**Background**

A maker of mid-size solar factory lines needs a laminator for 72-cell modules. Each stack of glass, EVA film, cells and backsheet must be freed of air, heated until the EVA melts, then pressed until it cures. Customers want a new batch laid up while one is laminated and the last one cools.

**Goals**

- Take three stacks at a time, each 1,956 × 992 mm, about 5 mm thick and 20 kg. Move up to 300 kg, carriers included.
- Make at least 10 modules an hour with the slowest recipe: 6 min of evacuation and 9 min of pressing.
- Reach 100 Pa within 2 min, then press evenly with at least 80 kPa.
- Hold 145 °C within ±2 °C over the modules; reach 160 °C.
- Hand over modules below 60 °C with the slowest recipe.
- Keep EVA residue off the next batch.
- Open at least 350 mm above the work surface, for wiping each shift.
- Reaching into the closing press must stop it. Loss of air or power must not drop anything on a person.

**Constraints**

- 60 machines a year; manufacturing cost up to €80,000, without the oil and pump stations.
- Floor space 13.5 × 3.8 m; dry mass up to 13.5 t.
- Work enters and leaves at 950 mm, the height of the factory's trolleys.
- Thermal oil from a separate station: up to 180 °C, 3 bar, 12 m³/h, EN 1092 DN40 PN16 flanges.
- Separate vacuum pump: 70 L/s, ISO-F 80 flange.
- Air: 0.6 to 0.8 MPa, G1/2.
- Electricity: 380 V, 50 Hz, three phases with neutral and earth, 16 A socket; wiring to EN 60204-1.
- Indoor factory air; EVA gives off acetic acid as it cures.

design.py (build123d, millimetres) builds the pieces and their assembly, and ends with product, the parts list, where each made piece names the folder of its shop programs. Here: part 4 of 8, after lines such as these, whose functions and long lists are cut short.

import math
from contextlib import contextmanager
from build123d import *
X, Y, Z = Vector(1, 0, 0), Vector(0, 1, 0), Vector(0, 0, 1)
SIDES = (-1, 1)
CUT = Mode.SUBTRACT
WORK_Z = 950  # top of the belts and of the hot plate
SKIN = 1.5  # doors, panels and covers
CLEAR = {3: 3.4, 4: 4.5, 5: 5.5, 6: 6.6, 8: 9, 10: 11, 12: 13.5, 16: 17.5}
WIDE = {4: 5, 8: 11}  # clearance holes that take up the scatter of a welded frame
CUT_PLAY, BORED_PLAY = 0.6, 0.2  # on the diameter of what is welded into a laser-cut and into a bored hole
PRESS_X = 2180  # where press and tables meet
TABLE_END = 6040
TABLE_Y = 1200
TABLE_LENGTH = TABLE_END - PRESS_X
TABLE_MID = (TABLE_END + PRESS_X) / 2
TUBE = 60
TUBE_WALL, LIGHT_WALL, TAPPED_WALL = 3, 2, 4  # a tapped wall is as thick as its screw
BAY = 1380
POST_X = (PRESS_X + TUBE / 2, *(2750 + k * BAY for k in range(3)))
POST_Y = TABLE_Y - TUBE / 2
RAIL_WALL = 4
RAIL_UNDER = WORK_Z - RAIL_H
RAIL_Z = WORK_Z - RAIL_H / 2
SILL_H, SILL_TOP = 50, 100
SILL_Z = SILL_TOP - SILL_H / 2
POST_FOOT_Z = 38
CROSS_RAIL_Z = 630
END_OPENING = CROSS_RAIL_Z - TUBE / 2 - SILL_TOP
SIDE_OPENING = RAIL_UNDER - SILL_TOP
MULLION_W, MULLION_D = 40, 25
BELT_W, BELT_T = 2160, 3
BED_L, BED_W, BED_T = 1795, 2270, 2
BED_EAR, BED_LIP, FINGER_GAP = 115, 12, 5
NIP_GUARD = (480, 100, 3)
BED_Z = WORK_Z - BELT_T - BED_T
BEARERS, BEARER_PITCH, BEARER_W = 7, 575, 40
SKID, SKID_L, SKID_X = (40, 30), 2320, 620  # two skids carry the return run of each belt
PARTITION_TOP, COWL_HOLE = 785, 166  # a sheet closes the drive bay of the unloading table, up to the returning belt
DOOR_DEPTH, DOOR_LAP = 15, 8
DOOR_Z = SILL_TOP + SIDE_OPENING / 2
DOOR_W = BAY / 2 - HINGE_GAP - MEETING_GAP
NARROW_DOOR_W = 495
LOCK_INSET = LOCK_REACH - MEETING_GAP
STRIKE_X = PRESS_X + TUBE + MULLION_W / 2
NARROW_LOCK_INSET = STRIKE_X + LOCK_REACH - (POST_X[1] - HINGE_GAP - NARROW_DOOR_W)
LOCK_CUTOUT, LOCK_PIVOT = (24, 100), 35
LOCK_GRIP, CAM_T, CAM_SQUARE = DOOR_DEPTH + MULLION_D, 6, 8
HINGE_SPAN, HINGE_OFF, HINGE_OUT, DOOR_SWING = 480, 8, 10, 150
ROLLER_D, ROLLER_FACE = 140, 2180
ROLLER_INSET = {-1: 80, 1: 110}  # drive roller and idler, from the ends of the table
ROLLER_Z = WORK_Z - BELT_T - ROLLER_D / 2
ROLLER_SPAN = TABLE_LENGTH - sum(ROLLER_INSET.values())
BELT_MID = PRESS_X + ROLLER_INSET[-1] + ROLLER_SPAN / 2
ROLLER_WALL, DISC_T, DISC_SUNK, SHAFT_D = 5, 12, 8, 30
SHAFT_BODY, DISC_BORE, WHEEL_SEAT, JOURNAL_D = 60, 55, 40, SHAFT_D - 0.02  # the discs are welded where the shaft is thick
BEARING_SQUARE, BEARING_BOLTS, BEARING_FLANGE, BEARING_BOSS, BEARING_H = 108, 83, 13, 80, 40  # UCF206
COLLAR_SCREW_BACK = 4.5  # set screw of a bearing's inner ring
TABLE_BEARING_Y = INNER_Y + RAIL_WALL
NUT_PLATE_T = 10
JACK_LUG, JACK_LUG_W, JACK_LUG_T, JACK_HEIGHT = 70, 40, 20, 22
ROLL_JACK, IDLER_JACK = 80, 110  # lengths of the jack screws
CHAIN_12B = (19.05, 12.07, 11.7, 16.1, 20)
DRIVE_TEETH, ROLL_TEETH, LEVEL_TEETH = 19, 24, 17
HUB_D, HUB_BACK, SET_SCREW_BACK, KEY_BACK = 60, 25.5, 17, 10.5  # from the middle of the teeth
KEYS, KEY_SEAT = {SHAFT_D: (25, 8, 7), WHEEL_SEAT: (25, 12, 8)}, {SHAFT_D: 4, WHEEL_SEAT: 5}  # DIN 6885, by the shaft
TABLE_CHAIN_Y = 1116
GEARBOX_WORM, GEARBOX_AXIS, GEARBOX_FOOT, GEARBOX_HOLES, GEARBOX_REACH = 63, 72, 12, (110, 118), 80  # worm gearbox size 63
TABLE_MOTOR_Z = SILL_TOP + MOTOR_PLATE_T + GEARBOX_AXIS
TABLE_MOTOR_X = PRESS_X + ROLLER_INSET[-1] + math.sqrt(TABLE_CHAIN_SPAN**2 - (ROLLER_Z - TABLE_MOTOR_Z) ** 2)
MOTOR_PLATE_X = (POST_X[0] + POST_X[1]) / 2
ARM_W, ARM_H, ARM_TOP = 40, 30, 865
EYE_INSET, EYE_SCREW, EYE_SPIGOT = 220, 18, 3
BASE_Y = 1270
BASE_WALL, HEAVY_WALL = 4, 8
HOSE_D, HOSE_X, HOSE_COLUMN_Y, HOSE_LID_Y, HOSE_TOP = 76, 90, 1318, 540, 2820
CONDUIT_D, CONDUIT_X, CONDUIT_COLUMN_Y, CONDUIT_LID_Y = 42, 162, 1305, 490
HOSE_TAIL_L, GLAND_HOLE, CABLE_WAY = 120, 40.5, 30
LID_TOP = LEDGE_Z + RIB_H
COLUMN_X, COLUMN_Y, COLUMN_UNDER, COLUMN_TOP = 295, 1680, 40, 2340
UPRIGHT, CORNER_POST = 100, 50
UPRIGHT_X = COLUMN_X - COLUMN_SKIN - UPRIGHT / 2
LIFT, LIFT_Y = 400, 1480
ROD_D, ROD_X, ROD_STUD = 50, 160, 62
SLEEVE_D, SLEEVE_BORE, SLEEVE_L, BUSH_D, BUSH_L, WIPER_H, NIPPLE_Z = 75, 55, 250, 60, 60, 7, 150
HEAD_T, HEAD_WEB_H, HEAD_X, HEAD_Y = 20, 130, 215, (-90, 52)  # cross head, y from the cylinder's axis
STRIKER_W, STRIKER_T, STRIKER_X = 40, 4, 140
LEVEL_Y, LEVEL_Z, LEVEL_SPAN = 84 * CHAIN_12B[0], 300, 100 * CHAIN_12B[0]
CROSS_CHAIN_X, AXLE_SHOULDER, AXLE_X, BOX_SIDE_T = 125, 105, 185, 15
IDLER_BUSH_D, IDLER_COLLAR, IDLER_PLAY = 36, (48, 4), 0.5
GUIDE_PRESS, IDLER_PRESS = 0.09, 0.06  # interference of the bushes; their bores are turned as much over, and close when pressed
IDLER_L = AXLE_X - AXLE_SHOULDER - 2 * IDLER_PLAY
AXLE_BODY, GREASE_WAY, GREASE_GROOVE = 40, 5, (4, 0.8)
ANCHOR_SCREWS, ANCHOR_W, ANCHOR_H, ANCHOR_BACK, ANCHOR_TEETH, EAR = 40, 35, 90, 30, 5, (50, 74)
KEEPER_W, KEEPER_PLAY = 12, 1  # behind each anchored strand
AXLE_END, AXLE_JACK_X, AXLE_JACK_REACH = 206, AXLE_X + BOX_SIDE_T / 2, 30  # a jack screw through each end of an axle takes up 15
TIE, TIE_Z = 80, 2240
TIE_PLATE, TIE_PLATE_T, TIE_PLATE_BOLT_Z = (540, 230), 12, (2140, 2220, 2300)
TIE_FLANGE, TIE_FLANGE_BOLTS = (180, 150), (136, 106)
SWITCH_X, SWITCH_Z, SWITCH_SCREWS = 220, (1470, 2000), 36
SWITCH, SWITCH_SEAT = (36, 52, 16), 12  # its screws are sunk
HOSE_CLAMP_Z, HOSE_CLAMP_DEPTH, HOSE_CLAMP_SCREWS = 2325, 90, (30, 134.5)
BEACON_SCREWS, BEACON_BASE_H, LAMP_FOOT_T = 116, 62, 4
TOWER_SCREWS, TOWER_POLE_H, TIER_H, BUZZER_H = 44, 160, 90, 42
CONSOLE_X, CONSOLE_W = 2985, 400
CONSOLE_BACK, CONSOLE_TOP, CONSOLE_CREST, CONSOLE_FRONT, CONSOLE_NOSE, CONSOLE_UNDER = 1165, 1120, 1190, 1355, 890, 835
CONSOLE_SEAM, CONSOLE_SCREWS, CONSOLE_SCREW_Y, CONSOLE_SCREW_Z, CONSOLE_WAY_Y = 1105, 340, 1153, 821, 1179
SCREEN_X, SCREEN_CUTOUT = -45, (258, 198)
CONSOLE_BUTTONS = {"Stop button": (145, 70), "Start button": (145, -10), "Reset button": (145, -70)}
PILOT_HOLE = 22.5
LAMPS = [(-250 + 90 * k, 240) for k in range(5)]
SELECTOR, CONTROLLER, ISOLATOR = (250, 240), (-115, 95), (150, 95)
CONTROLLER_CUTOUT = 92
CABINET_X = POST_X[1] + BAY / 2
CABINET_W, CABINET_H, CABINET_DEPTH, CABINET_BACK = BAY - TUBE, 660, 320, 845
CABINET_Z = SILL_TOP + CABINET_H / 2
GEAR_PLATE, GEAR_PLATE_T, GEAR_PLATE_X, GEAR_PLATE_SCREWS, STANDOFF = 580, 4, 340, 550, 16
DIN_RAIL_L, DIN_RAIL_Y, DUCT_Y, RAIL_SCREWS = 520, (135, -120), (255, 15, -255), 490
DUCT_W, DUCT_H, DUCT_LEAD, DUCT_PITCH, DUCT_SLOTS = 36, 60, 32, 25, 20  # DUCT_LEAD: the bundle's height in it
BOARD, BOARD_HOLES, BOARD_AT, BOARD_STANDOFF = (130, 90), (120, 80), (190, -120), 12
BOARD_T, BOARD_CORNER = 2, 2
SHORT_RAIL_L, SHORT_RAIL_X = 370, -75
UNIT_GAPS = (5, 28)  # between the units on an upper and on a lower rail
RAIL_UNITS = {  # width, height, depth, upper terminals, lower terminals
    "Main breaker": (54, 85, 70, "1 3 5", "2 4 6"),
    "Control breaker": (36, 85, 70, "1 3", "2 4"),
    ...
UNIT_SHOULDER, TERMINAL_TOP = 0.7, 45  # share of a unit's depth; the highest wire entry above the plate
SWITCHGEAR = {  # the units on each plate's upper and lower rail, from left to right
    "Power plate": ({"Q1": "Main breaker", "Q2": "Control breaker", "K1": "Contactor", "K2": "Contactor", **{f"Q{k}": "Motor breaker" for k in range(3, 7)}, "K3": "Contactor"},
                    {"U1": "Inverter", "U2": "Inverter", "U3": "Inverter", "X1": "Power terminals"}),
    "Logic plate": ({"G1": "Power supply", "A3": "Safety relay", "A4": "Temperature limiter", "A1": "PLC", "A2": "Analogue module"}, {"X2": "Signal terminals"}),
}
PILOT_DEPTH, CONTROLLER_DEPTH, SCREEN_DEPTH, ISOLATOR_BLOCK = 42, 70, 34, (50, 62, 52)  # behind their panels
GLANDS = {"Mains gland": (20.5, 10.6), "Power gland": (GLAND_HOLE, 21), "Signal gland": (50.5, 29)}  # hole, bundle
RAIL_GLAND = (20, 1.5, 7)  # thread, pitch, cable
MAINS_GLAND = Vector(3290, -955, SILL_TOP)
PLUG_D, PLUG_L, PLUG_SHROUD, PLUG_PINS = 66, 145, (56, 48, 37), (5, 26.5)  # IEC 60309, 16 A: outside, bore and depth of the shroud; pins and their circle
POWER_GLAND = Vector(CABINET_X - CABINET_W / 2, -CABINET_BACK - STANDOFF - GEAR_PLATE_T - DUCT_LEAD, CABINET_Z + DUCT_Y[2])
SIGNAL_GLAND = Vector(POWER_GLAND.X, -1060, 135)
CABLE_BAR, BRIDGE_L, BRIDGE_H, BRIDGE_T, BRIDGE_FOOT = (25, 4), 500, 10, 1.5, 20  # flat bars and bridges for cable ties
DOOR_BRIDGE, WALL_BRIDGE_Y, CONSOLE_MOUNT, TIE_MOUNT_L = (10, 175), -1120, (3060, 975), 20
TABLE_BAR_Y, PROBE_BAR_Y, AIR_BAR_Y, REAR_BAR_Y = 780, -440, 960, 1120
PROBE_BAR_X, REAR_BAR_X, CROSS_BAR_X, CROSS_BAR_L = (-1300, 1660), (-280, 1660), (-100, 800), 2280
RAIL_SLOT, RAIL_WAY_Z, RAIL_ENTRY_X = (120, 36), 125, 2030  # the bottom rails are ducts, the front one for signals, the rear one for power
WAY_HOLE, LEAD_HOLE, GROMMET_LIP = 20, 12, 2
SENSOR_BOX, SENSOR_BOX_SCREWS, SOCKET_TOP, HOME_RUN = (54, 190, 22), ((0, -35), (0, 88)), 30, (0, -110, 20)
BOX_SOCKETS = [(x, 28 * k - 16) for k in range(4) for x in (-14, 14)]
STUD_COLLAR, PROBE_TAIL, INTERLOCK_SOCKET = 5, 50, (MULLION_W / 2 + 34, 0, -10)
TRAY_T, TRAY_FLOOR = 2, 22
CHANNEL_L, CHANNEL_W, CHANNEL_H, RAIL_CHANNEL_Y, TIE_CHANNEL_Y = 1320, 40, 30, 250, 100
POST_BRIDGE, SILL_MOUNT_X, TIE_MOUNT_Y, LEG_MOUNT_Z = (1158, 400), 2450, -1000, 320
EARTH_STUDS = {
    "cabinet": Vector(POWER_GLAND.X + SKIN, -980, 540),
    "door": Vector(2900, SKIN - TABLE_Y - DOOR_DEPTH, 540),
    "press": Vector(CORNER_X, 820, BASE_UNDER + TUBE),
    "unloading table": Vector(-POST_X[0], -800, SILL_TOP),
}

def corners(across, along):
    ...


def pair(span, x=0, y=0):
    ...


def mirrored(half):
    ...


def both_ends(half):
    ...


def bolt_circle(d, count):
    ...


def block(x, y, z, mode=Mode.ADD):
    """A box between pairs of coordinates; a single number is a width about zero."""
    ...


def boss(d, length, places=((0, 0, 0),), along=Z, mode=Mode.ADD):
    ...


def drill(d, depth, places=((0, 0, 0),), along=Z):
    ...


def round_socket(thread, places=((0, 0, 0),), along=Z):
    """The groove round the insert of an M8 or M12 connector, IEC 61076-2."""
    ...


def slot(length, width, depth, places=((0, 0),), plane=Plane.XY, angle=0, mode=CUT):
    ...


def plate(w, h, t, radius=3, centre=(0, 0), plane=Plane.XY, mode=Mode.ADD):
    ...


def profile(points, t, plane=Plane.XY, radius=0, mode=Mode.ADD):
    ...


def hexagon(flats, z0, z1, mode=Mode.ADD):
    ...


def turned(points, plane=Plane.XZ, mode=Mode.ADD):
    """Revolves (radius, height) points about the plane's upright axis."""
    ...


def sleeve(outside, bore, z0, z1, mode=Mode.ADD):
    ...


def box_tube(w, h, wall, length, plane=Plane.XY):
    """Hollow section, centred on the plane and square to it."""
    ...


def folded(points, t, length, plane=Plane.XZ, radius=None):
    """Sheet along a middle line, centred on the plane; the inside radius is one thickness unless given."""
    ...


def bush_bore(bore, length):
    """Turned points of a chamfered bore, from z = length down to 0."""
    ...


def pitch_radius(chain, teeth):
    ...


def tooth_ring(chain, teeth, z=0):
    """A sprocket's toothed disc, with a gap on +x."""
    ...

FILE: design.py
def make_carriage_top_plate():
    """Two ears reach between the strands of the levelling chains. A keeper behind each anchored strand, the inner at +x and the outer at -x, holds it on the teeth."""
    ear = LEVEL_Y - LIFT_Y
    (root, near), _, _, (tip, far) = ((ROD_X + x, ear + y) for x, y in corners(*EAR))
    keeper = anchor_teeth()[0][1] + KEEPER_PLAY
    right = [(HEAD_X, HEAD_Y[0]), (HEAD_X, ear - keeper), (root, ear - keeper), (root, near), (tip, near), (tip, far)]
    left = [(HEAD_X, HEAD_Y[0]), (HEAD_X, HEAD_Y[1]), (root, HEAD_Y[1]), *right[3:], (root, far), (root, ear + keeper), (tip, ear + keeper),
            (tip, ear + keeper + KEEPER_W), (root - EAR[0], ear + keeper + KEEPER_W), (root - EAR[0], far)]
    with BuildPart() as p:
        profile([*right, *((-x, y) for x, y in reversed(left))], HEAD_T, radius=5)
        drill(SLEEVE_D + BORED_PLAY, HEAD_T, pair(2 * ROD_X))
        drill(10, HEAD_T, [(x, ear + y) for x, y in corners(2 * ROD_X, ANCHOR_SCREWS)])
    return p.part


def make_guide_sleeve():
    with BuildPart() as p:
        sleeve(SLEEVE_D, SLEEVE_BORE, 0, SLEEVE_L)
        drill(BUSH_D, BUSH_L)
        drill(BUSH_D, BUSH_L + WIPER_H, [(0, 0, SLEEVE_L)], -Z)
        drill(6, SLEEVE_D / 2, [(0, 0, NIPPLE_Z)], X)
    return p.part


def make_grease_nipple():
    with BuildPart() as p:
        hexagon(7, 0, 3)
        turned([(0, -5.5), (3, -5.5), (3, 3), (2.2, 5), (3.25, 7), (2, 9.5), (0, 9.5)])
    return p.part


def make_guide_bush():
    r = (BUSH_D + GUIDE_PRESS) / 2
    with BuildPart() as p:
        turned([(r - 0.7, 0), (r, 2.5), (r, BUSH_L - 2.5), (r - 0.7, BUSH_L), *bush_bore(ROD_D + GUIDE_PRESS, BUSH_L)])
    return p.part


def make_level_axle():
    """Grease from the nipple in its middle runs along it to both bushes; the jack screws close the way."""
    r, body = (SHAFT_D - 0.07) / 2, AXLE_BODY / 2
    with BuildPart() as p:
        turned(both_ends([(0, AXLE_END), (r - 0.5, AXLE_END), (r, AXLE_END - 1.5), (r, AXLE_SHOULDER), (body - 0.5, AXLE_SHOULDER), (body, AXLE_SHOULDER - 0.5)]))
        drill(GREASE_WAY, 2 * AXLE_END, [(0, 0, -AXLE_END)])
        drill(6, body, along=Y)
        for s in SIDES:
            drill(12, AXLE_BODY, [(0, body, s * AXLE_JACK_X)], -Y)
            drill(3, body, [(0, 0, s * (AXLE_X + AXLE_SHOULDER) / 2)], Y)
    return p.part


def make_level_sprocket(rows):
    """Origin in the plane of the upright chain."""
    with BuildPart() as p:
        for x in rows:
            tooth_ring(CHAIN_12B, LEVEL_TEETH, x - ROD_X)
        boss(HUB_D, IDLER_L - IDLER_COLLAR[1], [(0, 0, AXLE_SHOULDER + IDLER_PLAY - ROD_X)])
        drill(IDLER_BUSH_D, AXLE_X, [(0, 0, -ROD_X)])
        chamfer(p.edges().group_by(Axis.Z)[-1], 1)
    return p.part


def make_sprocket_bush():
    """Its collar stops it in the hub and takes the thrust."""
    r, collar, shoulder = (IDLER_BUSH_D + IDLER_PRESS) / 2, IDLER_COLLAR[0] / 2, IDLER_L - IDLER_COLLAR[1]
    wide, deep = GREASE_GROOVE
    with BuildPart() as p:
        turned([(r - 0.5, 0), (r, 2), (r, shoulder), (collar, shoulder), (collar, IDLER_L - 0.5), (collar - 0.5, IDLER_L), *bush_bore(SHAFT_D + IDLER_PRESS, IDLER_L)])
        drill(SHAFT_D + 2 * deep, wide, [(0, 0, (IDLER_L - wide) / 2)])
    return p.part

def anchor_teeth():
    """Spans of the teeth in x and y, and of each one in z."""
    pitch, roller, inner, height, _ = CHAIN_12B
    strand, first, half = pitch_radius(CHAIN_12B, LEVEL_TEETH), (LEVEL_Z - LID_TOP) % pitch, (pitch - roller - 0.1) / 2
    return (strand - height / 2, strand + height / 2), inner - 0.7, [(first + k * pitch - half, first + k * pitch + half) for k in range(ANCHOR_TEETH)]


def make_chain_anchor():
    """Stands between the strands, with its teeth at +x between the rollers of the taut chain."""
    reach, width, teeth = anchor_teeth()
    with BuildPart() as p:
        block((-ANCHOR_BACK, reach[0]), ANCHOR_W, (0, ANCHOR_H))
        for tooth in teeth:
            block(reach, width, tooth)
        drill(CLEAR[10], ANCHOR_H, pair(ANCHOR_SCREWS))
    return p.part


def make_switch_striker():
    """Stands on the rear carriage; one lobe lies 5 before the face of the lower switch with the lid shut, the other before the upper with it open."""
    with BuildPart() as p:
        block(STRIKER_W, (0, SWITCH_Z[1] - LIFT - LID_TOP + STRIKER_W / 2), (0, STRIKER_T))
        for z in (SWITCH_Z[0] - LID_TOP, SWITCH_Z[1] - LIFT - LID_TOP):
            block((STRIKER_X - SWITCH_X - SWITCH[0] / 2, 0), (z - STRIKER_W / 2, z + STRIKER_W / 2), (0, STRIKER_T))
    return p.part


def make_proximity_switch():
    with BuildPart() as p:
        plate(*SWITCH, 4)
        drill(CLEAR[4], SWITCH[2], [(0, s * SWITCH_SCREWS / 2) for s in SIDES])
        drill(8, SWITCH[2], [(0, s * SWITCH_SCREWS / 2, SWITCH_SEAT) for s in SIDES])
        round_socket(8)
    return p.part


def make_tie_plate():
    """Origin on the tie bar's axis, z = 0 on the column."""
    with BuildPart() as p:
        plate(*TIE_PLATE, TIE_PLATE_T, 5, (0, COLUMN_TOP - TIE_PLATE[1] / 2 - TIE_Z))
        drill(WIDE[8], TIE_PLATE_T, [q for z in TIE_PLATE_BOLT_Z for q in pair(2 * UPRIGHT_X, 0, z - TIE_Z)])
        drill(12, TIE_PLATE_T, corners(*TIE_FLANGE_BOLTS))
        drill(CLEAR[5], TIE_PLATE_T, [(x, HOSE_CLAMP_Z - TIE_Z) for x in HOSE_CLAMP_SCREWS])
        drill(CABLE_WAY, TIE_PLATE_T)
    return p.part


def make_tie_flange():
    with BuildPart() as p:
        plate(*TIE_FLANGE, TIE_PLATE_T, 5)
        drill(CLEAR[12], TIE_PLATE_T, corners(*TIE_FLANGE_BOLTS))
        drill(CABLE_WAY, TIE_PLATE_T)
    return p.part


def make_tie_bar():
    with BuildPart() as p:
        box_tube(TIE, TIE, BASE_WALL, 2 * (BASE_Y - 2 * TIE_PLATE_T), Plane.XZ)
        drill(4, BASE_WALL, [(0, s * TOWER_SCREWS / 2, TIE / 2) for s in SIDES], -Z)
        drill(14, BASE_WALL, [(0, 0, TIE / 2)], -Z)
    return p.part


def make_hose_clamp():
    """Origin on the tie plate's back, in line with the hose."""
    with BuildPart() as p:
        block((HOSE_CLAMP_SCREWS[0] - 12 - HOSE_X, UPRIGHT_X - UPRIGHT / 2 - 2 - HOSE_X), (0, HOSE_CLAMP_DEPTH), 30)
        drill(HOSE_D, 30, [(0, HOSE_COLUMN_Y - BASE_Y, -15)])
        drill(CONDUIT_D, 30, [(CONDUIT_X - HOSE_X, CONDUIT_COLUMN_Y - BASE_Y, -15)])
        drill(5, 28, [(x - HOSE_X, 0, 0) for x in HOSE_CLAMP_SCREWS], Y)
    return p.part


def make_beacon_base():
    with BuildPart() as p:
        turned([(0, 0), (66, 0), (66, LAMP_FOOT_T), (50, LAMP_FOOT_T), (50, BEACON_BASE_H), (0, BEACON_BASE_H)])
        drill(CLEAR[5], LAMP_FOOT_T, [(0, s * BEACON_SCREWS / 2) for s in SIDES])
    return p.part


def make_beacon_dome():
    with BuildPart() as p:
        Cone(54, 50, 96, align=(Align.CENTER, Align.CENTER, Align.MIN))
        fillet(p.edges().sort_by(Axis.Z)[-1], 25)
    return p.part


def make_tower_pole():
    with BuildPart() as p:
        turned([(0, 0), (30, 0), (30, LAMP_FOOT_T), (14, LAMP_FOOT_T), (12, 20), (12, 85), (24, 100), (24, TOWER_POLE_H), (0, TOWER_POLE_H)])
        drill(CLEAR[4], LAMP_FOOT_T, [(0, s * TOWER_SCREWS / 2) for s in SIDES])
    return p.part


def make_tower_tier(high):
    with BuildPart() as p:
        boss(48, high)
        chamfer(p.edges().filter_by(GeomType.CIRCLE), 1.5)
    return p.part


# ======== Console and control cabinet ========
def console_outline():
    """Middle line of the console's sheet as (outward, up) from the rail's top outer corner."""
    points = [(CONSOLE_BACK, WORK_Z + SKIN / 2), (CONSOLE_BACK, CONSOLE_TOP), (CONSOLE_CREST, CONSOLE_TOP), (CONSOLE_FRONT, CONSOLE_NOSE), (CONSOLE_FRONT, CONSOLE_UNDER), (TABLE_Y + SKIN / 2, CONSOLE_UNDER)]
    return [(y - TABLE_Y, z - WORK_Z) for y, z in points]


def console_face():
    """The outside of the slope, in the shell's coordinates, where outward is -y."""
    top, nose = (Vector(0, -y, z) for y, z in console_outline()[2:4])
    return Plane((top + nose) / 2, X, X.cross(top - nose)).offset(SKIN / 2)


def make_console_shell():
    line = [(CONSOLE_BACK - TABLE_Y, CONSOLE_SEAM - WORK_Z), *console_outline()[1:], (SKIN / 2, CONSOLE_SCREW_Z - 9 - WORK_Z)]
    face = console_face()
    with BuildPart() as p:
        folded([(-y, z) for y, z in line], SKIN, CONSOLE_W, Plane.YZ)
        plate(*SCREEN_CUTOUT, -SKIN, 1, (SCREEN_X, 0), face, CUT)
        drill(PILOT_HOLE, SKIN, [face.from_local_coords(q) for q in CONSOLE_BUTTONS.values()], -face.z_dir)
        drill(WIDE[4], SKIN, [(x, 0, z) for x, z in pair(CONSOLE_SCREWS, 0, CONSOLE_SCREW_Z - WORK_Z)], -Y)
    return p.part


def make_console_back():
    back = TABLE_Y - CONSOLE_BACK
    with BuildPart() as p:
        folded([(TABLE_Y - CONSOLE_SCREW_Y + 10, SKIN / 2), (back, SKIN / 2), (back, CONSOLE_SEAM - WORK_Z)], SKIN, CONSOLE_W, Plane.YZ)
        drill(WIDE[4], SKIN, pair(CONSOLE_SCREWS, 0, TABLE_Y - CONSOLE_SCREW_Y))
    return p.part


def make_console_cheek():
    with BuildPart() as p:
        profile([*console_outline(), (SKIN / 2, SKIN / 2)], SKIN, radius=1.5 * SKIN)
    return p.part


def panel_case(w, h, depth):
    """A case behind the panel, with a spring catch on each side."""
    plate(w - 0.1, h - 0.1, -depth, 1)
    profile([(-w / 2 - 0.5, -SKIN), (w / 2 + 0.5, -SKIN), (w / 2 - 1, -9), (1 - w / 2, -9)], 30, Plane.XZ.offset(-15))


def make_touch_screen():
    w, h = SCREEN_CUTOUT
    with BuildPart() as p:
        plate(w + 14, h + 14, 6, 5)
        block(w - 40, h - 40, (5, 6), CUT)
        panel_case(w, h, SCREEN_DEPTH)
    return p.part


def make_temperature_controller():
    with BuildPart() as p:
        plate(CONTROLLER_CUTOUT + 4, CONTROLLER_CUTOUT + 4, 8)
        block(78, (-10, 38), (7, 8), CUT)
        boss(10, 9.5, [(20 * k - 30, -30) for k in range(4)])
        panel_case(CONTROLLER_CUTOUT, CONTROLLER_CUTOUT, CONTROLLER_DEPTH)
    return p.part


def pilot_stem():
    """IEC 60947-5-1, size 22."""
    boss(22, 16, along=-Z)
    boss(20, PILOT_DEPTH, along=-Z)
    boss(29, 5)


def make_pilot_device():
    with BuildPart() as p:
        pilot_stem()
        boss(24, 14)
        fillet(p.edges().sort_by(Axis.Z)[-1], 3)
    return p.part


def make_stop_button():
    with BuildPart() as p:
        pilot_stem()
        turned([(0, 5), (10, 5), (10, 18), (20, 18), (20, 26), (13, 32), (0, 32)])
    return p.part


def make_selector_switch():
    with BuildPart() as p:
        pilot_stem()
        plate(48, 48, 6, 4)
        boss(34, 14)
        slot(42, 11, 30, angle=90, mode=Mode.ADD)
    return p.part


def make_isolator_handle():
    with BuildPart() as p:
        pilot_stem()
        plate(66, 66, 6, 5)
        boss(52, 18)
        slot(64, 14, 36, angle=90, mode=Mode.ADD)
    return p.part


def make_isolator_block():
    with BuildPart() as p:
        plate(*ISOLATOR_BLOCK, 4)
        drill(22, 44)
    return p.part


def make_control_cabinet():
    """Back on z = 0 and both sides, open toward -z."""
    half = (CABINET_W - SKIN) / 2
    with BuildPart() as p:
        folded(mirrored([(half, -CABINET_DEPTH), (half, -SKIN / 2)]), SKIN, CABINET_H - 2 * SKIN)
        drill(8.7, SKIN, [(s * GEAR_PLATE_X + x, y) for s in SIDES for x, y in corners(GEAR_PLATE_SCREWS, GEAR_PLATE_SCREWS)], -Z)
        for name, (_, y, z) in (("Power gland", POWER_GLAND), ("Signal gland", SIGNAL_GLAND)):
            drill(GLANDS[name][0], SKIN, [(CABINET_W / 2, z - CABINET_Z, y + CABINET_BACK)], -X)
    return p.part


def make_cabinet_floor():
    with BuildPart() as p:
        block(CABINET_W, (-CABINET_DEPTH, 0), (0, SKIN))
        drill(GLANDS["Mains gland"][0], SKIN, [(MAINS_GLAND.X - CABINET_X, MAINS_GLAND.Y + CABINET_BACK)])
    return p.part


def make_cabinet_roof():
    """It stays clear of the belt, and its lip reaches up to the rail."""
    lip = SKIN / 2 - CABINET_DEPTH
    with BuildPart() as p:
        folded([(0, SKIN / 2), (lip, SKIN / 2), (lip, SIDE_OPENING - CABINET_H + SKIN)], SKIN, CABINET_W, Plane.YZ)
    return p.part


def gear_plate(rails):
    plate(GEAR_PLATE, GEAR_PLATE, GEAR_PLATE_T, 5)
    drill(CLEAR[6], GEAR_PLATE_T, corners(GEAR_PLATE_SCREWS, GEAR_PLATE_SCREWS))
    drill(4, GEAR_PLATE_T, [q for y in (*rails, *DUCT_Y) for q in pair(RAIL_SCREWS, 0, y)])


def make_power_plate():
    with BuildPart() as p:
        gear_plate(DIN_RAIL_Y)
    return p.part


def short_rail_screws():
    return pair(SHORT_RAIL_L - DIN_RAIL_L + RAIL_SCREWS, SHORT_RAIL_X, DIN_RAIL_Y[1])


def board_screws():
    return [(BOARD_AT[0] + x, BOARD_AT[1] + y) for x, y in corners(*BOARD_HOLES)]


def make_logic_plate():
    with BuildPart() as p:
        gear_plate(DIN_RAIL_Y[:1])
        drill(4, GEAR_PLATE_T, short_rail_screws())
        drill(4.2, GEAR_PLATE_T, board_screws())
    return p.part


def make_din_rail(length):
    """EN 60715, 35 x 7.5."""
    with BuildPart() as p:
        profile(mirrored([(13.5, 0), (13.5, 6.5), (17.5, 6.5), (17.5, 7.5), (12.5, 7.5), (12.5, 1)]), length, Plane.YZ.offset(-length / 2))
        drill(WIDE[4], 1, pair(length - DIN_RAIL_L + RAIL_SCREWS))
    return p.part


def make_wiring_duct():
    with BuildPart() as p:
        block(DIN_RAIL_L, DUCT_W, (0, DUCT_H))
        block(DIN_RAIL_L, DUCT_W - 4, (2, DUCT_H), CUT)
        with Locations((0, 0, DUCT_H)):
            with GridLocations(DUCT_PITCH, 1, DUCT_SLOTS, 1):
                Box(16, DUCT_W, 2 * (DUCT_H - 12), mode=CUT)
        drill(WIDE[4], 2, pair(RAIL_SCREWS))
    return p.part


def make_cable_tray():
    """Open toward the terminals above it, so that thick cables can drop in on a wide bend."""
    t = TRAY_T
    with BuildPart() as p:
        folded([(DUCT_W / 2, t / 2), (-TRAY_FLOOR, t / 2), (-TRAY_FLOOR, DUCT_H), (DUCT_W / 2, DUCT_H)], t, DIN_RAIL_L, Plane.YZ)
        drill(WIDE[4], t, pair(RAIL_SCREWS))
    return p.part


def terminal_row(name, side):
    """Mouths of a rail unit's upper (1) or lower (-1) terminals: in groups, by their marks."""
    width, high, depth, *rows = RAIL_UNITS[name]
    groups = [group.split() for group in rows[side < 0].split(",")]
    marks = sum(groups, [])
    return [{mark: (width * ((marks.index(mark) + 0.5) / len(marks) - 0.5), side * high / 2, min(UNIT_SHOULDER * depth - 10, TERMINAL_TOP)) for mark in group} for group in groups]


def make_rail_unit(name):
    """Switchgear with its foot over a DIN rail, a raised front and a row of screw terminals in each shoulder."""
    width, high, depth, _, _ = RAIL_UNITS[name]
    shoulder = UNIT_SHOULDER * depth
    with BuildPart() as p:
        side = [(16.7, 0.5), (high / 2, 0.5), (high / 2, shoulder), (high / 2 - 16, shoulder), (high / 2 - 16, depth)]
        profile(mirrored([(17.55, 7.5), (17.55, 6.45), (16.7, 6.45), *side]), width, Plane.YZ.offset(-width / 2))
        for s in SIDES:
            mouths = [mouth for group in terminal_row(name, s) for mouth in group.values()]
            drill(4, 4, [(x, y - 8 * s, shoulder) for x, y, _ in mouths], -Z)
            drill(4, 8, mouths, -s * Y)
    return p.part


def make_valve_driver_board():
    with BuildPart() as p:
        plate(*BOARD, BOARD_T, BOARD_CORNER)
        drill(3.2, BOARD_T, corners(*BOARD_HOLES))
    return p.part


# ======== What carries cables and hoses ========
def make_cable_gland(name):
    """Snaps into a sheet, whose outer face is z = 0; its cap nut closes the insert on the cables."""
    hole, bundle = GLANDS[name]
    r = hole / 2
    with BuildPart() as p:
        turned([(0, -9), (r - 1, -9), (r + 0.5, -SKIN), (r - 0.15, -SKIN), (r - 0.15, 0), (r + 4, 0), (r + 4, 3), (r, 3), (r, 24), (r - 3, 28), (0, 28)])
        hexagon(hole + 4.5, 9, 21)
        drill(bundle, 37, [(0, 0, -9)])
    return p.part


def make_rail_gland():
    """Screws into the rear bottom rail, and grips the brush motor's cable where it crosses to the cradle."""
    thread, _, cable = RAIL_GLAND
    with BuildPart() as p:
        turned([(cable / 2, -BASE_WALL), (thread / 2, -BASE_WALL), (thread / 2, 20), (thread / 2 - 3, 24), (cable / 2, 24)])
        for low, high in ((0, 4), (8, 19)):
            hexagon(thread + 4, low, high)
        drill(cable, 24)
    return p.part


def make_mains_plug():
    """The cable enters its cord grip at z = 0."""
    (shroud, bore, depth), (pin, circle) = PLUG_SHROUD, PLUG_PINS
    floor = PLUG_L - depth
    with BuildPart() as p:
        turned([(0, 0), (13, 0), (17, 4), (17, 26), (25, 40), (29, floor - 8), (PLUG_D / 2, floor - 8), (PLUG_D / 2, floor), (shroud / 2, floor), (shroud / 2, PLUG_L), (0, PLUG_L)])
        drill(bore, depth, [(0, 0, floor)])
        boss(pin, depth - 1, [(x, y, floor) for x, y in bolt_circle(circle, 5)])
    return p.part


def make_grommet(wall):
    """Pushed in from outside, over its tapered back lip."""
    r, lip = WAY_HOLE / 2, GROMMET_LIP
    with BuildPart() as p:
        turned([(r - lip, -wall - lip), (r - 0.5, -wall - lip), (r + 0.7, -wall), (r, -wall), (r, 0), (r + lip, 0), (r + lip, lip), (r - lip, lip)])
    return p.part


def make_slot_grommet():
    lip, outer = GROMMET_LIP, Plane.XY.offset(GROMMET_LIP)
    with BuildPart() as p:
        slot(*RAIL_SLOT, -BASE_WALL, mode=Mode.ADD)
        for plane in (outer, Plane.XY.offset(-BASE_WALL)):
            slot(*(size + 2 * lip for size in RAIL_SLOT), -lip, plane=plane, mode=Mode.ADD)
        slot(*(size - 2 * lip for size in RAIL_SLOT), -BASE_WALL - 2 * lip, plane=outer)
    return p.part


def cable_bar(length):
    block(length, CABLE_BAR[0], (0, CABLE_BAR[1]))


def make_table_cable_bar():
    with BuildPart() as p:
        cable_bar(POST_X[1] - POST_X[0])
    return p.part


def make_probe_cable_bar():
    with BuildPart() as p:
        cable_bar(PROBE_BAR_X)
    return p.part


def make_rear_cable_bar():
    with BuildPart() as p:
        cable_bar(REAR_BAR_X)
    return p.part


def make_cross_cable_bar():
    with BuildPart() as p:
        cable_bar(CROSS_BAR_L)
    return p.part


def tie_bridge(length, ramp=0):
    t, half = BRIDGE_T, length / 2
    folded(mirrored([(half + BRIDGE_FOOT, t / 2), (half, t / 2), (half - ramp, BRIDGE_H - t / 2)]), t, 12)


def make_tie_bridge():
    with BuildPart() as p:
        tie_bridge(BRIDGE_L, (BRIDGE_H - BRIDGE_T) / math.tan(math.radians(30)))
    return p.part


def make_tie_mount():
    with BuildPart() as p:
        tie_bridge(TIE_MOUNT_L)
    return p.part


def make_cable_channel():
    half = (CHANNEL_W - SKIN) / 2
    with BuildPart() as p:
        folded(mirrored([(half, CHANNEL_H), (half, SKIN / 2)]), SKIN, CHANNEL_L)
    return p.part


def make_earth_stud():
    """Ring terminals lie between its collar and its nut."""
    with BuildPart() as p:
        boss(14, STUD_COLLAR)
        boss(6, 20)
        hexagon(10, STUD_COLLAR + 2.5, STUD_COLLAR + 7.5)
    return p.part


def make_sensor_box():
    """Eight M12 sockets; the cables from the cabinet enter the terminal hood at -y."""
    width, length, high = SENSOR_BOX
    with BuildPart() as p:
        plate(width, length, high, 5)
        plate(width, 50, 2 * HOME_RUN[2], 5, (0, 25 - length / 2))
        boss(26, 20, [HOME_RUN], Y)
        boss(15, SOCKET_TOP, BOX_SOCKETS)
        round_socket(12, [(x, y, SOCKET_TOP) for x, y in BOX_SOCKETS], -Z)
        drill(CLEAR[4], high, SENSOR_BOX_SCREWS)
        drill(8, 6, [(x, y, high) for x, y in SENSOR_BOX_SCREWS], -Z)
    return p.part


# ======== Where each copy stands, what it is joined to, and when it goes in ========
PLACES, MARKED, BODIES = {}, {}, {"frame": []}
JOINS, JOINTS, STOPS, COUPLES, DRIVES, ORDER = [], [], [], [], [], []
OPEN_STEPS = [ORDER]
LAID_ROUND = "wound"  # a chain is closed in place by a link and a belt by a splice, and a sheet is drawn in by hand


def at(point, z=Z, x=None):
    return Location(Plane(origin=Vector(point), x_dir=x, z_dir=z))


def on(frame, points, z=0):
    return [frame * Pos(x, y, z) for x, y in points]


def stand(piece, place, body="frame"):
    PLACES.setdefault(piece, []).append(place)
    name = f"{piece}-{len(PLACES[piece])}"
    if body != "frame":
        BODIES.setdefault(body, []).append(name)
    return name


def put(names, way, **more):
    """way: one move or several, from the place outward, or a word for what has no way in."""
    if isinstance(way, str):
        how = {"in_place": way}
    elif isinstance(way, list):
        how = {"path": way}
    else:
        how = {"from": way.normalized(), "travel": way.length}
    OPEN_STEPS[-1].append({"put": names, **how, **more})


def join(kind, name, *others):
    JOINS.extend([name, other, kind] for other in others)


def fit(piece, place, way, body="frame", **joins):
    name = stand(piece, place, body)
    put([name], way)
    for kind, others in joins.items():
        join(kind, name, *others)
    return name


def fit_all(piece, places, way, body="frame"):
    names = [stand(piece, place, body) for place in places]
    put(names, way)
    return names


def fasten(piece, places, body="frame", travel=None, then=()):
    """Screws or nuts with one axis; they leave along it, and then by the moves given."""
    way = Plane(places[0]).z_dir * (travel or int(piece.rpartition("x")[2]) + 5)
    return fit_all(piece, places, [way, *then] if then else way, body)


def fit_unit(fixed, moving, way):
    """Both parts of a bought unit, each as (piece, place, body)."""
    names = [stand(*fixed), stand(*moving)]
    put(names, way)
    return names


@contextmanager
def built_aside(name, way):
    OPEN_STEPS.append([])
    yield
    ORDER.append({"group": name, "steps": OPEN_STEPS.pop()})
    put([f"@{name}"], way)


def joint(name, kind, point, axis, parent="frame", **more):
    JOINTS.append({"name": name, "type": kind, "on": parent, "moves": name, "at": Vector(point), "axis": axis, **more})


def chain_couple(follows, drive, between, chain, **more):
    COUPLES.append({"follows": follows, "drive": drive, "between": between, "belt": chain, **more})


def nearest(piece, point):
    places = PLACES[piece]
    return f"{piece}-{min(range(len(places)), key=lambda k: (places[k].position - Vector(point)).length) + 1}"


def lay_grommet(piece, point, out, wall, body="frame"):
    fit(piece, at(point, out, Y if out.X else X), 20 * out, body, snap=[wall])


def lay_sensor_box(point, way):
    fit("Sensor box", at(point), way)
    fasten("Cap screw M4x22", on(at(point), SENSOR_BOX_SCREWS, SENSOR_BOX[2] - 6), travel=32)


def lay_foot(d, x, y):
    fit(f"Levelling foot M{d}", at((x, y, 0)), -70 * Z)


def key_place(shaft, floor, z):
    return shaft * Location(Plane.YZ.offset(floor)) * Pos(0, z) * Rot(0, 0, 90)


def lay_sprocket(piece, place, body, bore=SHAFT_D):
    axes, (length, width, high) = Plane(place), KEYS[bore]
    fit(f"Key {width}x{high}x{length}", key_place(place, bore / 2 - KEY_SEAT[bore], -KEY_BACK), 12 * axes.x_dir, body)
    sprocket = fit(piece, place, 170 * axes.z_dir, body)
    fasten("Set screw M8x12", [place * at((0, bore / 2 + 12, -SET_SCREW_BACK), Y)], body)
    return sprocket


def lay_roller(body, place, shaft_piece, kind, face):
    axis = Plane(place).z_dir
    near, far = (place * Pos(0, 0, s * (face / 2 - DISC_SUNK - DISC_T / 2) - DISC_T / 2) for s in SIDES)
    shaft = fit(shaft_piece, place, 100 * Z, body)
    disc = fit(f"{kind} disc", near, -200 * axis, body, weld=[shaft])
    tube = fit(f"{kind} tube", place, 2500 * axis, body, weld=[disc])
    fit(f"{kind} disc", far, 200 * axis, body, weld=[shaft, tube])
    joint(body, "hinge", place.position, -Y)
    return tube


def lay_bearing(seat, body, bolt, wall=0, jack=0):
    """seat: z outward from the mounting face, x toward the jack. With a wall it lies on slots, with a nut plate and, as a take-up, a jack screw of that length."""
    axes = Plane(seat)
    fit_unit(("Bearing housing", seat), ("Bearing insert", seat, body), 70 * axes.z_dir)
    fasten("Set screw M6x6", [seat * at((-SHAFT_D / 2 - 6, 0, BEARING_H - COLLAR_SCREW_BACK), -X)], body)
    if wall:
        fit("Nut plate", seat * Pos(0, 0, -wall - NUT_PLATE_T), -max(80, jack) * axes.x_dir)
    fasten(bolt, on(seat, corners(BEARING_BOLTS, BEARING_BOLTS), BEARING_FLANGE))
    if jack:
        past_lug = [35 * axes.y_dir, -42 * axes.x_dir] if jack == IDLER_JACK else []
        fasten("Nut M12", [seat * at((JACK_LUG + JACK_LUG_T, 0, JACK_HEIGHT), X)], travel=20)
        fit(f"Bolt M12x{jack}", seat * at((BEARING_BOSS / 2 + jack, 0, JACK_HEIGHT), X), [65 * axes.x_dir, *past_lug, 60 * axes.z_dir])


def lay_gearmotor(body, centre, side, key_way, way):
    """side: the sign of y toward which its shaft points."""
    place = at(centre, Z, side * X)
    with built_aside(body, way):
        unit = fit_unit(("Gearmotor", place), ("Gearmotor shaft", at(centre, side * Y, key_way), body), 100 * Z)
        sprocket = lay_sprocket("Drive sprocket", at(centre + side * GEARBOX_REACH * Y, side * Y, key_way), body)
    fasten("Cap screw M8x20", on(place, corners(*GEARBOX_HOLES), GEARBOX_FOOT - GEARBOX_AXIS), travel=21)
    joint(body, "hinge", centre, -Y)
    DRIVES.append({"joint": body, "by": unit, "rated": 140, "peak": 280, "speed": 210, "brake": False})  # 0.75 kW, 1400 rpm, 40:1
    return sprocket


def table_bearing_seat(e, end, s):
    """e: the table; end: -1 at the press, 1 away from it; s: the side."""
    return at((e * (BELT_MID + end * ROLLER_SPAN / 2), s * TABLE_BEARING_Y, ROLLER_Z), s * Y, -e * end * X)


def eye_place(e, end, s):
    return Vector(e * (TABLE_MID + end * (TABLE_LENGTH / 2 - EYE_INSET)), s * POST_Y, WORK_Z)


def side_rail_piece(e, s):
    return {(-1, -1): "Side rail", (-1, 1): "Left side rail", (1, -1): "Console rail", (1, 1): "Loading rail"}[e, s]


def side_rail(e, s):
    return nearest(side_rail_piece(e, s), (e * TABLE_MID, s * POST_Y, RAIL_Z))


def lay_table_frame(e):
    """MIG welded. Gives its posts by (line, side)."""
    posts, sills, cross_sills, cross_rails = {}, {}, [], []
    rails = {-1: fit(side_rail_piece(e, -1), at((e * TABLE_MID, -POST_Y, RAIL_Z), Z, -X), 200 * Z)}
    bearers = [fit("Bed bearer", at((e * (BELT_MID + BEARER_PITCH * (k - BEARERS // 2)), 0, BED_Z - TUBE / 2)), 100 * Y, weld=[rails[-1]]) for k in range(BEARERS)]
    rails[1] = fit(side_rail_piece(e, 1), at((e * TABLE_MID, POST_Y, RAIL_Z)), 100 * Y, weld=bearers)
    for end, under in zip(SIDES, (bearers[: BEARERS // 2 + 1], bearers[BEARERS // 2 :])):
        fit("Slider bed", at((e * (BELT_MID + end * (BED_L / 2 + 1)), 0, BED_Z), Z, e * end * X), 50 * Z, weld=[*under, *rails.values()])  # short stitches with 309L wire, not whole seams
    for s in SIDES:
        fit("Jack lug", table_bearing_seat(e, 1, s) * Pos(JACK_LUG, 0, 0), 70 * s * Y, weld=[rails[s]])
        posts[0, s] = fit("Inner post", at((e * POST_X[0], s * POST_Y, RAIL_UNDER - (SIDE_OPENING + SILL_H) / 2)), -50 * Z, weld=[rails[s]])
        for k, x in enumerate(POST_X[1:], 1):
            posts[k, s] = fit("Table post", at((e * x, s * POST_Y, POST_FOOT_Z), Z, s * X), -50 * Z, weld=[rails[s]])
            fit("Table foot plate", at((e * x, s * POST_Y, POST_FOOT_Z), -Z, X), -50 * Z, weld=[posts[k, s]])
            sills[k, s] = fit("Long sill" if k > 1 else "Short sill", at((e * (x + POST_X[k - 1]) / 2, s * POST_Y, SILL_Z)), 100 * s * Y, weld=[posts[k - 1, s], posts[k, s]])
        for k, x in [(1, STRIKE_X), *((k, POST_X[k] - BAY / 2) for k in (2, 3) if s < 0)]:
            piece = "Interlock mullion" if k == 1 else "Door mullion"
            fit(piece, at((e * x, s * (TABLE_Y - MULLION_D / 2), DOOR_Z), Z, s * X), 50 * s * Y, weld=[rails[s], sills[k, s]])
        if e > 0:  # here the returning belt runs onto a roller outside the panels
            fit("Nip guard", at((TABLE_END - NIP_GUARD[0] / 2, s * ((BELT_W + NIP_GUARD[1]) / 2 + FINGER_GAP), RAIL_UNDER), -Z, X), -50 * Z, weld=[rails[s]])
        fit("Curtain arm" if e > s else "Station arm", at((e * POST_X[1], s * TABLE_Y, ARM_TOP - ARM_H / 2), Z, s * X), 50 * s * Y, weld=[rails[s]])
    for k, x in enumerate(POST_X):
        ends = [posts[k, s] for s in SIDES]
        cross_sills.append(fit("Cross sill" if k else "Link sill", at((e * x, 0, SILL_Z), Z, e * X), [100 * X, -120 * Z], weld=ends))
        cross_rails.append(fit("Box rail" if k == 1 else "Cross rail", at((e * x, 0, CROSS_RAIL_Z)), [100 * X, -700 * Z], weld=ends))
    fit("End mullion", at((e * POST_X[3], 0, SILL_TOP + END_OPENING / 2), Z, e * X), 100 * e * X, weld=[cross_sills[3], cross_rails[3]])
    fit("Table motor plate", at((e * TABLE_MOTOR_X, e * (TABLE_CHAIN_Y - GEARBOX_REACH), SILL_TOP), Z, e * X), [20 * Z, -700 * e * X], weld=cross_sills[:2])
    for s in sorted({-1, e}):
        fit("Table cable bar", at((e * MOTOR_PLATE_X, s * TABLE_BAR_Y, SILL_TOP)), [20 * Z, -700 * e * X], weld=cross_sills[:2])
    y, z = POST_BRIDGE
    fit("Tie mount", at((e * SILL_MOUNT_X, -y, SILL_TOP)), [20 * Z, -100 * Y], weld=[sills[1, -1]])
    fit("Tie bridge", at((e * (POST_X[1] - TUBE / 2), -y, z), -e * X, Z), [-20 * e * X, -100 * Y], weld=[posts[1, -1]])
    fit("Cable channel", at((e * POST_X[0], 0, SILL_TOP)), [20 * Z, -100 * e * X], weld=cross_sills[:1])
    fit("Cable channel", at(rail_channel(e)), [-100 * Z, -700 * e * X], weld=cross_rails[1:2])
    if e > 0:
        with built_aside("cabinet", [100 * Y, -800 * Z]):
            body = fit("Control cabinet", at((CABINET_X, -CABINET_BACK, CABINET_Z), Y, -X), 100 * Y, weld=[posts[1, -1], posts[2, -1]])
            floor = fit("Cabinet floor", at((CABINET_X, -CABINET_BACK, SILL_TOP)), -50 * Z, weld=[body, sills[2, -1]])
            fit("Tie bridge", at((CABINET_X - GEAR_PLATE_X + 40, SIGNAL_GLAND.Y, SILL_TOP + SKIN)), 50 * Z, weld=[floor])
            fit("Tie bridge", at((POWER_GLAND.X + SKIN, WALL_BRIDGE_Y, CABINET_Z), X, Z), 50 * X, weld=[body])
            fit("Earth stud", at(EARTH_STUDS["cabinet"], X), 50 * X, weld=[body])
            fit("Cabinet roof", at((CABINET_X, -CABINET_BACK, SILL_TOP + CABINET_H - SKIN)), 50 * Z, weld=[body])
    else:
        fit("Earth stud", at(EARTH_STUDS["unloading table"]), [20 * Z, 100 * X], weld=cross_sills[:1])
        fit("Drive partition", at((e * (POST_X[1] + TUBE / 2), 0, (SILL_Z + PARTITION_TOP) / 2), e * X, e * Y), [100 * e * X, -800 * Z], weld=[cross_sills[1], cross_rails[1]])
    for x, _ in pair(2 * SKID_X, e * TABLE_MID):
        fit("Belt skid", at((x, 0, RAIL_UNDER - SKID[1] / 2)), 2400 * Y, weld=rails.values())
    return posts


def rail_channel(e):
    """Middle of the floor of the cable channel beside a table's box rail."""
    return Vector(e * (POST_X[1] - (TUBE + CHANNEL_W) / 2), RAIL_CHANNEL_Y, CROSS_RAIL_Z - TUBE / 2 + TUBE_WALL)


def lay_lock(name, door, spindle, s, toward):
    lock, cam, latch = at(spindle, s * Y, -s * X), at(spindle - s * LOCK_GRIP * Y, -s * Y, toward * X), f"{name} lock"
    case, lever = fit_unit(("Lock body", lock, name), ("Lock lever", lock, latch), 60 * s * Y)
    join("snap", case, door)
    fit("Lock cam", cam, -20 * s * Y, latch)
    joint(latch, "hinge", spindle, toward * Y, name, range=[0, 90], holds_by=[lever, case])


def lay_door_controls(name, door, place):
    fit("Tie bridge", place * at((*DOOR_BRIDGE, -SKIN), -Z, X), 50 * Y, name, weld=[door])
    fit("Earth stud", at(EARTH_STUDS["door"], Y), 50 * Y, name, weld=[door])
    for point in LAMPS:
        lay_pilot("Pilot lamp", place * Pos(*point), name)
    lay_pilot("Selector switch", place * Pos(*SELECTOR), name)
    lay_pilot("Isolator handle", place * Pos(*ISOLATOR), name, "Isolator block")
    fit("Temperature controller", place * Pos(*CONTROLLER), -90 * Y, name, snap=[door])


def hang_door(name, piece, edge_x, s, toward, post):
    """toward: the sign of x from the hinges to the lock. The two pins point at each other, so the door cannot be lifted off."""
    width, inset = (NARROW_DOOR_W, NARROW_LOCK_INSET) if piece == "Narrow door" else (DOOR_W, LOCK_INSET)
    place = at((edge_x + toward * width / 2, s * (TABLE_Y + DOOR_DEPTH), DOOR_Z), s * Y, toward * X)
    pivot = Vector(edge_x - toward * HINGE_OFF, s * (TABLE_Y + HINGE_OUT), DOOR_Z)
    joint(name, "hinge", pivot, toward * s * Z, range=[0, DOOR_SWING], after={f"{name} lock": 90}, holds_by="hand")
    with built_aside(name, [-20 * toward * X, 150 * s * Y]):
        door = fit(piece, place, 50 * s * Y, name)
        if piece == "Control door":
            lay_door_controls(name, door, place)
        lay_lock(name, door, place.position + toward * (width / 2 - inset) * X + LOCK_PIVOT * Z, s, toward)
    for k in SIDES:
        point = pivot + k * HINGE_SPAN / 2 * Z
        pin, knuckle = fit_unit(("Hinge pin", at(point, -k * Z, -s * Y)), ("Hinge knuckle", at(point, -k * Z, toward * X), name), 30 * s * Y)
        join("weld", pin, post)
        join("weld", knuckle, door)

def lay_table_conveyor(e, table):
    motor, drive, idler = f"{table} motor", f"{table} drive roller", f"{table} idler"
    top, bottom = Vector(e * (PRESS_X + ROLLER_INSET[-1]), 0, ROLLER_Z), Vector(e * TABLE_MOTOR_X, 0, TABLE_MOTOR_Z)
    key_way, chain_plane = (top - bottom).cross(e * Y).normalized(), e * TABLE_CHAIN_Y * Y
    with built_aside(drive, -200 * e * X):
        drive_tube = lay_roller(drive, at(top, e * Y, key_way), "Drive shaft", "Roller", ROLLER_FACE)
        wheel = lay_sprocket("Roller sprocket", at(top + chain_plane, e * Y, key_way), drive, WHEEL_SEAT)
    with built_aside(idler, 200 * e * X):
        idler_tube = lay_roller(idler, at(top + e * ROLLER_SPAN * X, Y, X), "Idler shaft", "Roller", ROLLER_FACE)
    for s in SIDES:
        lay_bearing(table_bearing_seat(e, -1, s), drive, "Bolt M10x30", RAIL_WALL)
        lay_bearing(table_bearing_seat(e, 1, s), idler, "Bolt M10x30", RAIL_WALL, IDLER_JACK)
    pinion = lay_gearmotor(motor, bottom + chain_plane - e * GEARBOX_REACH * Y, e, key_way, [2 * Z, -60 * e * X, 18 * Z, -690 * e * X])
    chain = fit("Table drive chain", at((top + bottom) / 2 + chain_plane, e * Y, key_way), LAID_ROUND)
    belt = fit("Conveyor belt", at((e * BELT_MID, 0, ROLLER_Z)), LAID_ROUND)
    chain_couple(drive, motor, [wheel, pinion], chain)
    chain_couple(idler, drive, [idler_tube, drive_tube], belt)


def lay_pilot(piece, place, body="frame", nut="Pilot nut"):
    fasten(piece, [place], body, 50)
    fasten(nut, [place * at((0, 0, -SKIN), -Z, X)], body, 55)


def lay_console():
    origin = Vector(CONSOLE_X, -TABLE_Y, WORK_Z)
    face = Pos(origin) * Location(console_face())
    with built_aside("console", -200 * Y):
        shell = fit("Console shell", Pos(origin), 100 * Z)
        with built_aside("console back", 50 * Y):
            back = fit("Console back", Pos(origin), 50 * Y, weld=[shell])
            fit("Tie mount", at((CONSOLE_MOUNT[0], -CONSOLE_BACK - SKIN / 2, CONSOLE_MOUNT[1]), -Y, X), -50 * Y, weld=[back])
        for s in SIDES:
            fit("Console cheek", at(origin + (s * (CONSOLE_W + SKIN) + SKIN) / 2 * X, -X, -Y), 30 * s * X, weld=[shell, back])
        for piece, point in CONSOLE_BUTTONS.items():
            lay_pilot(piece, face * Pos(*point))
    screws = [x for x, _ in pair(CONSOLE_SCREWS, CONSOLE_X)]
    fasten("Button screw M4x10", [at((x, -CONSOLE_SCREW_Y, WORK_Z + SKIN)) for x in screws])
    fasten("Button screw M4x10", [at((x, -TABLE_Y - SKIN, CONSOLE_SCREW_Z), -Y) for x in screws])
    fit("Touch screen", face * Pos(SCREEN_X, 0), 50 * console_face().z_dir, snap=[shell])


def lay_switchgear(cabinet):
    fit("Mains gland", at(MAINS_GLAND, -Z), -30 * Z, snap=["Cabinet floor-1"])
    for piece, point in (("Power gland", POWER_GLAND), ("Signal gland", SIGNAL_GLAND)):
        fit(piece, at(point, -X), -30 * X, snap=[cabinet])
    for s, (piece, rows) in zip(SIDES, SWITCHGEAR.items()):
        back = at((CABINET_X + s * GEAR_PLATE_X, -CABINET_BACK, CABINET_Z), -Y, X)
        face, screws = back * Pos(0, 0, STANDOFF + GEAR_PLATE_T), corners(GEAR_PLATE_SCREWS, GEAR_PLATE_SCREWS)
        join("press", cabinet, *fit_all("Standoff M6x16", on(back, screws), 30 * Y))
        with built_aside(piece.lower(), -450 * Y):
            sheet = fit(piece, back * Pos(0, 0, STANDOFF), -50 * Y)
            if piece == "Logic plate":
                join("press", sheet, *fit_all("Standoff M3x12", on(back, board_screws(), STANDOFF), 30 * Y))
                fit("Valve driver board", back * Pos(*BOARD_AT, STANDOFF + BOARD_STANDOFF), -50 * Y)
                fasten("Button screw M3x6", on(back, board_screws(), STANDOFF + BOARD_STANDOFF + BOARD_T))
            for y, gap, units in zip(DIN_RAIL_Y, UNIT_GAPS, rows):
                x = SHORT_RAIL_X if "X2" in units else 0
                rail = fit("Short DIN rail" if x else "DIN rail", face * Pos(x, y), -200 * Y)
                fasten("Button screw M4x10", on(face, short_rail_screws() if x else pair(RAIL_SCREWS, x, y), 1))
                widths = [RAIL_UNITS[unit][0] + gap for unit in units.values()]
                for k, (mark, unit) in enumerate(units.items()):
                    MARKED[mark] = fit(unit, face * Pos(x + sum(widths[:k]) + (widths[k] - sum(widths)) / 2, y), -200 * Y, snap=[rail])
            for y in DUCT_Y:
                fit("Cable tray" if y == DUCT_Y[-1] else "Wiring duct", face * Pos(0, y), -200 * Y)
                fasten("Button screw M4x10", on(face, pair(RAIL_SCREWS, 0, y), 2))
        fasten("Button screw M6x16", on(face, screws))
